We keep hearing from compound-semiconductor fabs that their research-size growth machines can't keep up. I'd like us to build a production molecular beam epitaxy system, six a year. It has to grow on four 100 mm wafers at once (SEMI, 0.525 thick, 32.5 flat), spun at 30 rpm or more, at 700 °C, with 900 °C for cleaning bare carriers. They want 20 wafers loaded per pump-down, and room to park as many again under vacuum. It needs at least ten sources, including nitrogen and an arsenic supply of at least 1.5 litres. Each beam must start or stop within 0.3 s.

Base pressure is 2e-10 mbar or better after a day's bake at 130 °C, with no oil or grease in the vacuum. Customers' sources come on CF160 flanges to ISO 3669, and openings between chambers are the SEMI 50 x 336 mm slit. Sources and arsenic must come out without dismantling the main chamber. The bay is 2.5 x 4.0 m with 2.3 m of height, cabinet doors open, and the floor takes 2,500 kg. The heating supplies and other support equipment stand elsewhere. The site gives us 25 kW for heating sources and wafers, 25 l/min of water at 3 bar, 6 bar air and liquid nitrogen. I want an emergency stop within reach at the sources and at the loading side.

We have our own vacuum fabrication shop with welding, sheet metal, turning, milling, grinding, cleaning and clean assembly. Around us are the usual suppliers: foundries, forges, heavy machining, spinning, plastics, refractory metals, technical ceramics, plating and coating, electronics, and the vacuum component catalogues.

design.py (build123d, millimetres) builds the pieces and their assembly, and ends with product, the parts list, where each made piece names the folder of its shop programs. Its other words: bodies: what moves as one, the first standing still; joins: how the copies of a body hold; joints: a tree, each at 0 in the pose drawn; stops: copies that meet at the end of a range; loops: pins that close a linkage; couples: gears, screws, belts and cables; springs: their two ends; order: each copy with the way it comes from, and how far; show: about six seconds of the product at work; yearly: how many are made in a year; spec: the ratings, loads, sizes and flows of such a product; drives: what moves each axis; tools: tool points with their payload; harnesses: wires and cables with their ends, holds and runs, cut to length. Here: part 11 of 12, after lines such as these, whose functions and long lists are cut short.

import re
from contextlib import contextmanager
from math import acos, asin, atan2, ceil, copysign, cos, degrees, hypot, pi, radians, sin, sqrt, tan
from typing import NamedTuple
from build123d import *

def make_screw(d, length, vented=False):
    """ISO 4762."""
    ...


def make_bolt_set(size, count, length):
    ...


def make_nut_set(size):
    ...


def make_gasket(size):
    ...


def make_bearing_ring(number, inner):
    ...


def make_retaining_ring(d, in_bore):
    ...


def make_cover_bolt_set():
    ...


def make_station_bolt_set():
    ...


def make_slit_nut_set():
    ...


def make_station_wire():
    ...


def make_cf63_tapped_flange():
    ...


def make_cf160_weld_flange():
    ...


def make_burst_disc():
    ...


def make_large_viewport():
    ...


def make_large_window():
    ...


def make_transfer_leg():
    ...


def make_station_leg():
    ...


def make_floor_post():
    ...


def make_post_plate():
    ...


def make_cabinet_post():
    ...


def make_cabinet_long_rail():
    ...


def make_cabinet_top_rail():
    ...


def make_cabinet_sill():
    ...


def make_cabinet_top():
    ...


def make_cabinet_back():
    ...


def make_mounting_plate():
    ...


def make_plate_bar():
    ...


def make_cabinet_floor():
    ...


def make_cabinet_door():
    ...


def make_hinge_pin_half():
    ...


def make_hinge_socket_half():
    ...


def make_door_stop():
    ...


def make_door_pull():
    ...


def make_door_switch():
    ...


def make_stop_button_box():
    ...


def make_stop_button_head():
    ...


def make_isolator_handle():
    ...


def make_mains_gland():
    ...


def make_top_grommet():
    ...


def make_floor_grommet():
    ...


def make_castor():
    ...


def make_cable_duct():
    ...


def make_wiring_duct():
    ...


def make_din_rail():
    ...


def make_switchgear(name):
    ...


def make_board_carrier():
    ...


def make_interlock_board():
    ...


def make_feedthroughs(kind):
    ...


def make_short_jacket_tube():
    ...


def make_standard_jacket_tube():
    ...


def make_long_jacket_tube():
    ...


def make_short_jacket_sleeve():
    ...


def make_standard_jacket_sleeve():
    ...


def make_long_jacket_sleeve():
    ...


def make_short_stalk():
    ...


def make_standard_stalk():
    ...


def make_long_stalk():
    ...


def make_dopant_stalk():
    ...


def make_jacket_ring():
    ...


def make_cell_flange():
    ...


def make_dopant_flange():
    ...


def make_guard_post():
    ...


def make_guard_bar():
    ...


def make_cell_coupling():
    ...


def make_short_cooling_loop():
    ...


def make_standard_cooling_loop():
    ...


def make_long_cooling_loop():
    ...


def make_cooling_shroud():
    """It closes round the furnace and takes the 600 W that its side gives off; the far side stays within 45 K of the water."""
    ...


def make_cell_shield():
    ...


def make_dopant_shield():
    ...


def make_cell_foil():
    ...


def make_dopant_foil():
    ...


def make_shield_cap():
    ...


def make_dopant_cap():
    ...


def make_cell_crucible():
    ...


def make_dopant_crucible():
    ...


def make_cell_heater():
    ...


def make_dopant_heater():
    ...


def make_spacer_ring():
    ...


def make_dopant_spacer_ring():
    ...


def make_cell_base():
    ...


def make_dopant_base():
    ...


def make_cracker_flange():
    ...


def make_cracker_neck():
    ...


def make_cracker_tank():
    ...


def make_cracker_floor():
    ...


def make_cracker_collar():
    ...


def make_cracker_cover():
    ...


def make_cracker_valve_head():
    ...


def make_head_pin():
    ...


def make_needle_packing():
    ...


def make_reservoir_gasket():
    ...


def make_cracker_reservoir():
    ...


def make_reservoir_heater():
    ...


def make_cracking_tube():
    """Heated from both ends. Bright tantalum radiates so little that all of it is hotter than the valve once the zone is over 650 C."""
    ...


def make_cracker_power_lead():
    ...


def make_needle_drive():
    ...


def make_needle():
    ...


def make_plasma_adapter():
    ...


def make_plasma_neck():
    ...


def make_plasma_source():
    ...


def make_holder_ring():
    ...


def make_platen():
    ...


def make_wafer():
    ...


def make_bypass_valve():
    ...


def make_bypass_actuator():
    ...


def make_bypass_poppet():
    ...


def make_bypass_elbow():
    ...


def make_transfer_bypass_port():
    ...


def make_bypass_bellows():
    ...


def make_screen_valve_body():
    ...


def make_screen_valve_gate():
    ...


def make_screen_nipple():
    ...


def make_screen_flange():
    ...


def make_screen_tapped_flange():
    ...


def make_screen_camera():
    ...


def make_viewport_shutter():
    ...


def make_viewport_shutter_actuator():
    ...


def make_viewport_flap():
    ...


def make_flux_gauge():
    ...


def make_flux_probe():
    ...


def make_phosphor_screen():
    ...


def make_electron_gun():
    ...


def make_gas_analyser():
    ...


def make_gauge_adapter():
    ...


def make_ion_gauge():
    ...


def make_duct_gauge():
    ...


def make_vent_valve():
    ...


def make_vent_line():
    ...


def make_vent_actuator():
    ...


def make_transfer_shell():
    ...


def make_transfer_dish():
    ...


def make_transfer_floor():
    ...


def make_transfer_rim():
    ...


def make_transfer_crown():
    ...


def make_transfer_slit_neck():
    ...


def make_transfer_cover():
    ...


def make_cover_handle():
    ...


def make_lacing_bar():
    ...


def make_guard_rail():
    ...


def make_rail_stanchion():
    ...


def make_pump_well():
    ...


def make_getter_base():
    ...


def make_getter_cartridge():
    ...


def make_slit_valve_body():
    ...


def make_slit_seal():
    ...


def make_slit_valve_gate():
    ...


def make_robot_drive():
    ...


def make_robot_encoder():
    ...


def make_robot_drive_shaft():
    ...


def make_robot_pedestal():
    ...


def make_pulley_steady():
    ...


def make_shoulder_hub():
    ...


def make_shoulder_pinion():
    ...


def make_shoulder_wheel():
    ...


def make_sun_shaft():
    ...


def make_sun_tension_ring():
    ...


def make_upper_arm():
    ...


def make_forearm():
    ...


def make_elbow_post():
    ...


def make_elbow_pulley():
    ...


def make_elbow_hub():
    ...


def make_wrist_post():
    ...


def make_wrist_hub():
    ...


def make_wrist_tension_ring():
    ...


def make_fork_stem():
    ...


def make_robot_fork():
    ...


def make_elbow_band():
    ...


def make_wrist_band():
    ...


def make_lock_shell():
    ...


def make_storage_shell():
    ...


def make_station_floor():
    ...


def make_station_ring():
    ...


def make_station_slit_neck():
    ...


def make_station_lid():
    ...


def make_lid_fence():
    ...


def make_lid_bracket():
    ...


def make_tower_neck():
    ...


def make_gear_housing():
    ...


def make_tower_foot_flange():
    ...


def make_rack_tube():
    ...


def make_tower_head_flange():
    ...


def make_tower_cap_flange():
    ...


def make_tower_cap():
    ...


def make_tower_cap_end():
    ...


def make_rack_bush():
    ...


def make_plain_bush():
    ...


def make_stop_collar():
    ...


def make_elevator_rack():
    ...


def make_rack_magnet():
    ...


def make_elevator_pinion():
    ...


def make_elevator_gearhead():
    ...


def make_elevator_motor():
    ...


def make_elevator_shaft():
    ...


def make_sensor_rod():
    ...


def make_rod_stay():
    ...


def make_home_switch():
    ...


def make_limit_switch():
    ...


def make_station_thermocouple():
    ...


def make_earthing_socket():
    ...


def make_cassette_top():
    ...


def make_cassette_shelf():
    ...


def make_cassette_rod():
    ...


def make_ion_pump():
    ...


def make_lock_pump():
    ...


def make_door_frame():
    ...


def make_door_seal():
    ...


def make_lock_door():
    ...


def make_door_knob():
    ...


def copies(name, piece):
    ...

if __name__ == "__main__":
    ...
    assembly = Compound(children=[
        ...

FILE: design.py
        *copies("Holder ring", make_holder_ring()),  # Holder ring
        *copies("Platen", make_platen()),  # Platen
        *copies("Wafer", make_wafer()),  # Wafer
        *copies("Cover bolt set", make_cover_bolt_set()),  # Cover bolt set
        *copies("Standard jacket tube", make_standard_jacket_tube()),  # Standard jacket tube
        *copies("CF160 weld flange", make_cf160_weld_flange()),  # CF160 weld flange
        *copies("Standard jacket sleeve", make_standard_jacket_sleeve()),  # Standard jacket sleeve
        *copies("Jacket ring", make_jacket_ring()),  # Jacket ring
        *copies("Cell flange", make_cell_flange()),  # Cell flange
        *copies("Standard stalk", make_standard_stalk()),  # Standard stalk
        *copies("Cell shield", make_cell_shield()),  # Cell shield
        *copies("Shield cap", make_shield_cap()),  # Shield cap
        *copies("Cell foil", make_cell_foil()),  # Cell foil
        *copies("Spacer ring", make_spacer_ring()),  # Spacer ring
        *copies("Cell heater", make_cell_heater()),  # Cell heater
        *copies("Cell base", make_cell_base()),  # Cell base
        *copies("Standard feedthroughs", make_feedthroughs("Standard")),  # Standard feedthroughs
        *copies("Cell coupling", make_cell_coupling()),  # Cell coupling
        *copies("Standard cooling loop", make_standard_cooling_loop()),  # Standard cooling loop
        *copies("Cooling shroud", make_cooling_shroud()),  # Cooling shroud
        *copies("Guard post", make_guard_post()),  # Guard post
        *copies("Guard bar", make_guard_bar()),  # Guard bar
        *copies("Cell crucible", make_cell_crucible()),  # Cell crucible
        *copies("CF160 bolts 20 x M8x55", make_bolt_set(160, 20, 55)),  # CF160 bolts 20 x M8x55
        *copies("CF160 nut set", make_nut_set(160)),  # CF160 nut set
        *copies("Short jacket tube", make_short_jacket_tube()),  # Short jacket tube
        *copies("Short jacket sleeve", make_short_jacket_sleeve()),  # Short jacket sleeve
        *copies("Short stalk", make_short_stalk()),  # Short stalk
        *copies("Short feedthroughs", make_feedthroughs("Short")),  # Short feedthroughs
        *copies("Short cooling loop", make_short_cooling_loop()),  # Short cooling loop
        *copies("Dopant flange", make_dopant_flange()),  # Dopant flange
        *copies("Dopant stalk", make_dopant_stalk()),  # Dopant stalk
        *copies("Dopant shield", make_dopant_shield()),  # Dopant shield
        *copies("Dopant cap", make_dopant_cap()),  # Dopant cap
        *copies("Dopant foil", make_dopant_foil()),  # Dopant foil
        *copies("Dopant spacer ring", make_dopant_spacer_ring()),  # Dopant spacer ring
        *copies("Dopant heater", make_dopant_heater()),  # Dopant heater
        *copies("Dopant base", make_dopant_base()),  # Dopant base
        *copies("Dopant feedthroughs", make_feedthroughs("Dopant")),  # Dopant feedthroughs
        *copies("Dopant crucible", make_dopant_crucible()),  # Dopant crucible
        *copies("Cracker flange", make_cracker_flange()),  # Cracker flange
        *copies("Cracker neck", make_cracker_neck()),  # Cracker neck
        *copies("Cracker power lead", make_cracker_power_lead()),  # Cracker power lead
        *copies("Cracker tank", make_cracker_tank()),  # Cracker tank
        *copies("Cracker floor", make_cracker_floor()),  # Cracker floor
        *copies("Cracker collar", make_cracker_collar()),  # Cracker collar
        *copies("Cracker cover", make_cracker_cover()),  # Cracker cover
        *copies("Reservoir heater", make_reservoir_heater()),  # Reservoir heater
        *copies("Cracker valve head", make_cracker_valve_head()),  # Cracker valve head
        *copies("Needle packing", make_needle_packing()),  # Needle packing
        *copies("Head pin", make_head_pin()),  # Head pin
        *copies("Reservoir gasket", make_reservoir_gasket()),  # Reservoir gasket
        *copies("Cracker reservoir", make_cracker_reservoir()),  # Cracker reservoir
        *copies("Cracking tube", make_cracking_tube()),  # Cracking tube
        *copies("Needle drive", make_needle_drive()),  # Needle drive
        *copies("Needle", make_needle()),  # Needle
        *copies("Long jacket tube", make_long_jacket_tube()),  # Long jacket tube
        *copies("Long jacket sleeve", make_long_jacket_sleeve()),  # Long jacket sleeve
        *copies("Long stalk", make_long_stalk()),  # Long stalk
        *copies("Long feedthroughs", make_feedthroughs("Long")),  # Long feedthroughs
        *copies("Long cooling loop", make_long_cooling_loop()),  # Long cooling loop
        *copies("Plasma neck", make_plasma_neck()),  # Plasma neck
        *copies("Plasma adapter", make_plasma_adapter()),  # Plasma adapter
        *copies("CF63 tapped flange", make_cf63_tapped_flange()),  # CF63 tapped flange
        *copies("Plasma source", make_plasma_source()),  # Plasma source
        *copies("Burst disc", make_burst_disc()),  # Burst disc
        *copies("Flux gauge", make_flux_gauge()),  # Flux gauge
        *copies("Flux probe", make_flux_probe()),  # Flux probe
        *copies("Electron gun", make_electron_gun()),  # Electron gun
        *copies("Gas analyser", make_gas_analyser()),  # Gas analyser
        *copies("Gauge adapter", make_gauge_adapter()),  # Gauge adapter
        *copies("Ion gauge", make_ion_gauge()),  # Ion gauge
        *copies("CF16 gasket", make_gasket(16)),  # CF16 gasket
        *copies("Duct gauge", make_duct_gauge()),  # Duct gauge
        *copies("CF16 bolts 3 x M4x15", make_bolt_set(16, 3, 15)),  # CF16 bolts 3 x M4x15
        *copies("Vent valve", make_vent_valve()),  # Vent valve
        *copies("Vent line", make_vent_line()),  # Vent line
        *copies("Vent actuator", make_vent_actuator()),  # Vent actuator
        *copies("Viewport shutter", make_viewport_shutter()),  # Viewport shutter
        *copies("Viewport shutter actuator", make_viewport_shutter_actuator()),  # Viewport shutter actuator
        *copies("Viewport flap", make_viewport_flap()),  # Viewport flap
        *copies("Large viewport", make_large_viewport()),  # Large viewport
        *copies("Large window", make_large_window()),  # Large window
        *copies("CF100 bolts 16 x M8x80", make_bolt_set(100, 16, 80)),  # CF100 bolts 16 x M8x80
        *copies("Screen valve body", make_screen_valve_body()),  # Screen valve body
        *copies("Screen valve gate", make_screen_valve_gate()),  # Screen valve gate
        *copies("Screen nipple", make_screen_nipple()),  # Screen nipple
        *copies("Screen flange", make_screen_flange()),  # Screen flange

        *copies("Screen tapped flange", make_screen_tapped_flange()),  # Screen tapped flange
        *copies("Phosphor screen", make_phosphor_screen()),  # Phosphor screen
        *copies("Screen camera", make_screen_camera()),  # Screen camera
        *copies("Cabinet top", make_cabinet_top()),  # Cabinet top
        *copies("Cabinet post", make_cabinet_post()),  # Cabinet post
        *copies("Cabinet top rail", make_cabinet_top_rail()),  # Cabinet top rail
        *copies("Cabinet sill", make_cabinet_sill()),  # Cabinet sill
        *copies("Cabinet long rail", make_cabinet_long_rail()),  # Cabinet long rail
        *copies("Plate bar", make_plate_bar()),  # Plate bar
        *copies("Cabinet floor", make_cabinet_floor()),  # Cabinet floor
        *copies("Door stop", make_door_stop()),  # Door stop
        *copies("Cabinet door", make_cabinet_door()),  # Cabinet door
        *copies("Hinge pin half", make_hinge_pin_half()),  # Hinge pin half
        *copies("Hinge socket half", make_hinge_socket_half()),  # Hinge socket half
        *copies("Door switch", make_door_switch()),  # Door switch
        *copies("Door pull", make_door_pull()),  # Door pull
        *copies("Castor", make_castor()),  # Castor
        *copies("Top grommet", make_top_grommet()),  # Top grommet
        *copies("Floor grommet", make_floor_grommet()),  # Floor grommet
        *copies("Mains gland", make_mains_gland()),  # Mains gland
        *copies("Mounting plate", make_mounting_plate()),  # Mounting plate
        *copies("Din rail", make_din_rail()),  # Din rail
        *copies("Wiring duct", make_wiring_duct()),  # Wiring duct
        *copies("Isolator", make_switchgear("Isolator")),  # Isolator
        *copies("Breaker", make_switchgear("Breaker")),  # Breaker
        *copies("Contactor", make_switchgear("Contactor")),  # Contactor
        *copies("Servo supply", make_switchgear("Servo supply")),  # Servo supply
        *copies("Servo drive", make_switchgear("Servo drive")),  # Servo drive
        *copies("Stepper drive", make_switchgear("Stepper drive")),  # Stepper drive
        *copies("Control supply", make_switchgear("Control supply")),  # Control supply
        *copies("Pilot block", make_switchgear("Pilot block")),  # Pilot block
        *copies("Earth terminal", make_switchgear("Earth terminal")),  # Earth terminal
        *copies("Controller", make_switchgear("Controller")),  # Controller
        *copies("Safety relay", make_switchgear("Safety relay")),  # Safety relay
        *copies("Terminal row", make_switchgear("Terminal row")),  # Terminal row
        *copies("Board carrier", make_board_carrier()),  # Board carrier
        *copies("Interlock board", make_interlock_board()),  # Interlock board
        *copies("Cable duct", make_cable_duct()),  # Cable duct
        *copies("Cabinet back", make_cabinet_back()),  # Cabinet back
        *copies("Isolator handle", make_isolator_handle()),  # Isolator handle
        *copies("Post plate", make_post_plate()),  # Post plate
        *copies("Floor post", make_floor_post()),  # Floor post
        *copies("Slit valve body", make_slit_valve_body()),  # Slit valve body
        *copies("Slit valve gate", make_slit_valve_gate()),  # Slit valve gate
        *copies("Slit seal", make_slit_seal()),  # Slit seal
        *copies("Slit nut set", make_slit_nut_set()),  # Slit nut set
        *copies("Transfer shell", make_transfer_shell()),  # Transfer shell
        *copies("Transfer slit neck", make_transfer_slit_neck()),  # Transfer slit neck
        *copies("Transfer bypass port", make_transfer_bypass_port()),  # Transfer bypass port
        *copies("Transfer dish", make_transfer_dish()),  # Transfer dish
        *copies("Transfer floor", make_transfer_floor()),  # Transfer floor
        *copies("Pump well", make_pump_well()),  # Pump well
        *copies("Getter base", make_getter_base()),  # Getter base
        *copies("Transfer rim", make_transfer_rim()),  # Transfer rim
        *copies("Transfer crown", make_transfer_crown()),  # Transfer crown
        *copies("Rail stanchion", make_rail_stanchion()),  # Rail stanchion
        *copies("Guard rail", make_guard_rail()),  # Guard rail
        *copies("Transfer leg", make_transfer_leg()),  # Transfer leg
        *copies("Getter cartridge", make_getter_cartridge()),  # Getter cartridge
        *copies("Robot drive", make_robot_drive()),  # Robot drive
        *copies("Robot drive shaft", make_robot_drive_shaft()),  # Robot drive shaft
        *copies("Robot encoder", make_robot_encoder()),  # Robot encoder
        *copies("Robot pedestal", make_robot_pedestal()),  # Robot pedestal
        *copies("Pulley steady", make_pulley_steady()),  # Pulley steady
        *copies("Bearing 6804 inner", make_bearing_ring("6804", True)),  # Bearing 6804 inner
        *copies("Bearing 6804 outer", make_bearing_ring("6804", False)),  # Bearing 6804 outer
        *copies("Shoulder pinion", make_shoulder_pinion()),  # Shoulder pinion
        *copies("Shoulder hub", make_shoulder_hub()),  # Shoulder hub
        *copies("Shoulder wheel", make_shoulder_wheel()),  # Shoulder wheel
        *copies("Upper arm", make_upper_arm()),  # Upper arm
        *copies("Elbow post", make_elbow_post()),  # Elbow post
        *copies("Elbow hub", make_elbow_hub()),  # Elbow hub
        *copies("Vented screw M4x20", make_screw(4, 20, vented=True)),  # Vented screw M4x20
        *copies("Sun shaft", make_sun_shaft()),  # Sun shaft
        *copies("Vented screw M5x35", make_screw(5, 35, vented=True)),  # Vented screw M5x35
        *copies("Sun tension ring", make_sun_tension_ring()),  # Sun tension ring
        *copies("Forearm", make_forearm()),  # Forearm
        *copies("Wrist post", make_wrist_post()),  # Wrist post
        *copies("Wrist hub", make_wrist_hub()),  # Wrist hub
        *copies("Shaft ring 20", make_retaining_ring(20, False)),  # Shaft ring 20
        *copies("Wrist tension ring", make_wrist_tension_ring()),  # Wrist tension ring
        *copies("Elbow pulley", make_elbow_pulley()),  # Elbow pulley
        *copies("Elbow band", make_elbow_band()),  # Elbow band
        *copies("Wrist band", make_wrist_band()),  # Wrist band
        *copies("Fork stem", make_fork_stem()),  # Fork stem
        *copies("Robot fork", make_robot_fork()),  # Robot fork
        *copies("Transfer cover", make_transfer_cover()),  # Transfer cover
        *copies("Cover handle", make_cover_handle()),  # Cover handle
        *copies("Ion pump", make_ion_pump()),  # Ion pump
        *copies("CF100 bolts 8 x M8x30", make_bolt_set(100, 8, 30)),  # CF100 bolts 8 x M8x30
        *copies("Bypass elbow", make_bypass_elbow()),  # Bypass elbow
        *copies("Bypass valve", make_bypass_valve()),  # Bypass valve
        *copies("Bypass actuator", make_bypass_actuator()),  # Bypass actuator
        *copies("Bypass poppet", make_bypass_poppet()),  # Bypass poppet
        *copies("Bypass bellows", make_bypass_bellows()),  # Bypass bellows
        *copies("Lock shell", make_lock_shell()),  # Lock shell
        *copies("Station slit neck", make_station_slit_neck()),  # Station slit neck
        *copies("Earthing socket", make_earthing_socket()),  # Earthing socket
        *copies("Door frame", make_door_frame()),  # Door frame
        *copies("Station floor", make_station_floor()),  # Station floor
        *copies("Station ring", make_station_ring()),  # Station ring
        *copies("Station leg", make_station_leg()),  # Station leg
        *copies("Lock pump", make_lock_pump()),  # Lock pump
        *copies("Station wire", make_station_wire()),  # Station wire
        *copies("Station lid", make_station_lid()),  # Station lid
        *copies("Tower neck", make_tower_neck()),  # Tower neck
        *copies("Cassette rod", make_cassette_rod()),  # Cassette rod
        *copies("Lid fence", make_lid_fence()),  # Lid fence
        *copies("Lid bracket", make_lid_bracket()),  # Lid bracket
        *copies("Sensor rod", make_sensor_rod()),  # Sensor rod
        *copies("Station thermocouple", make_station_thermocouple()),  # Station thermocouple
        *copies("Gear housing", make_gear_housing()),  # Gear housing
        *copies("Rack bush", make_rack_bush()),  # Rack bush
        *copies("Plain bush", make_plain_bush()),  # Plain bush
        *copies("Elevator pinion", make_elevator_pinion()),  # Elevator pinion
        *copies("Elevator gearhead", make_elevator_gearhead()),  # Elevator gearhead
        *copies("Elevator shaft", make_elevator_shaft()),  # Elevator shaft
        *copies("Elevator motor", make_elevator_motor()),  # Elevator motor
        *copies("Limit switch", make_limit_switch()),  # Limit switch
        *copies("Home switch", make_home_switch()),  # Home switch
        *copies("Rack tube", make_rack_tube()),  # Rack tube
        *copies("Tower foot flange", make_tower_foot_flange()),  # Tower foot flange
        *copies("Tower head flange", make_tower_head_flange()),  # Tower head flange
        *copies("Rod stay", make_rod_stay()),  # Rod stay
        *copies("CF100 bolts 8 x M8x110", make_bolt_set(100, 8, 110)),  # CF100 bolts 8 x M8x110
        *copies("Cassette top", make_cassette_top()),  # Cassette top
        *copies("Cassette shelf", make_cassette_shelf()),  # Cassette shelf
        *copies("Elevator rack", make_elevator_rack()),  # Elevator rack
        *copies("Stop collar", make_stop_collar()),  # Stop collar
        *copies("Rack magnet", make_rack_magnet()),  # Rack magnet
        *copies("Tower cap", make_tower_cap()),  # Tower cap
        *copies("Tower cap flange", make_tower_cap_flange()),  # Tower cap flange
        *copies("Tower cap end", make_tower_cap_end()),  # Tower cap end
        *copies("Station bolt set", make_station_bolt_set()),  # Station bolt set
        *copies("Door seal", make_door_seal()),  # Door seal
        *copies("Lock door", make_lock_door()),  # Lock door
        *copies("Door knob", make_door_knob()),  # Door knob
        *copies("Storage shell", make_storage_shell()),  # Storage shell
        *copies("Lacing bar", make_lacing_bar()),  # Lacing bar
        *copies("Stop button box", make_stop_button_box()),  # Stop button box
        *copies("Stop button head", make_stop_button_head()),  # Stop button head
    ])
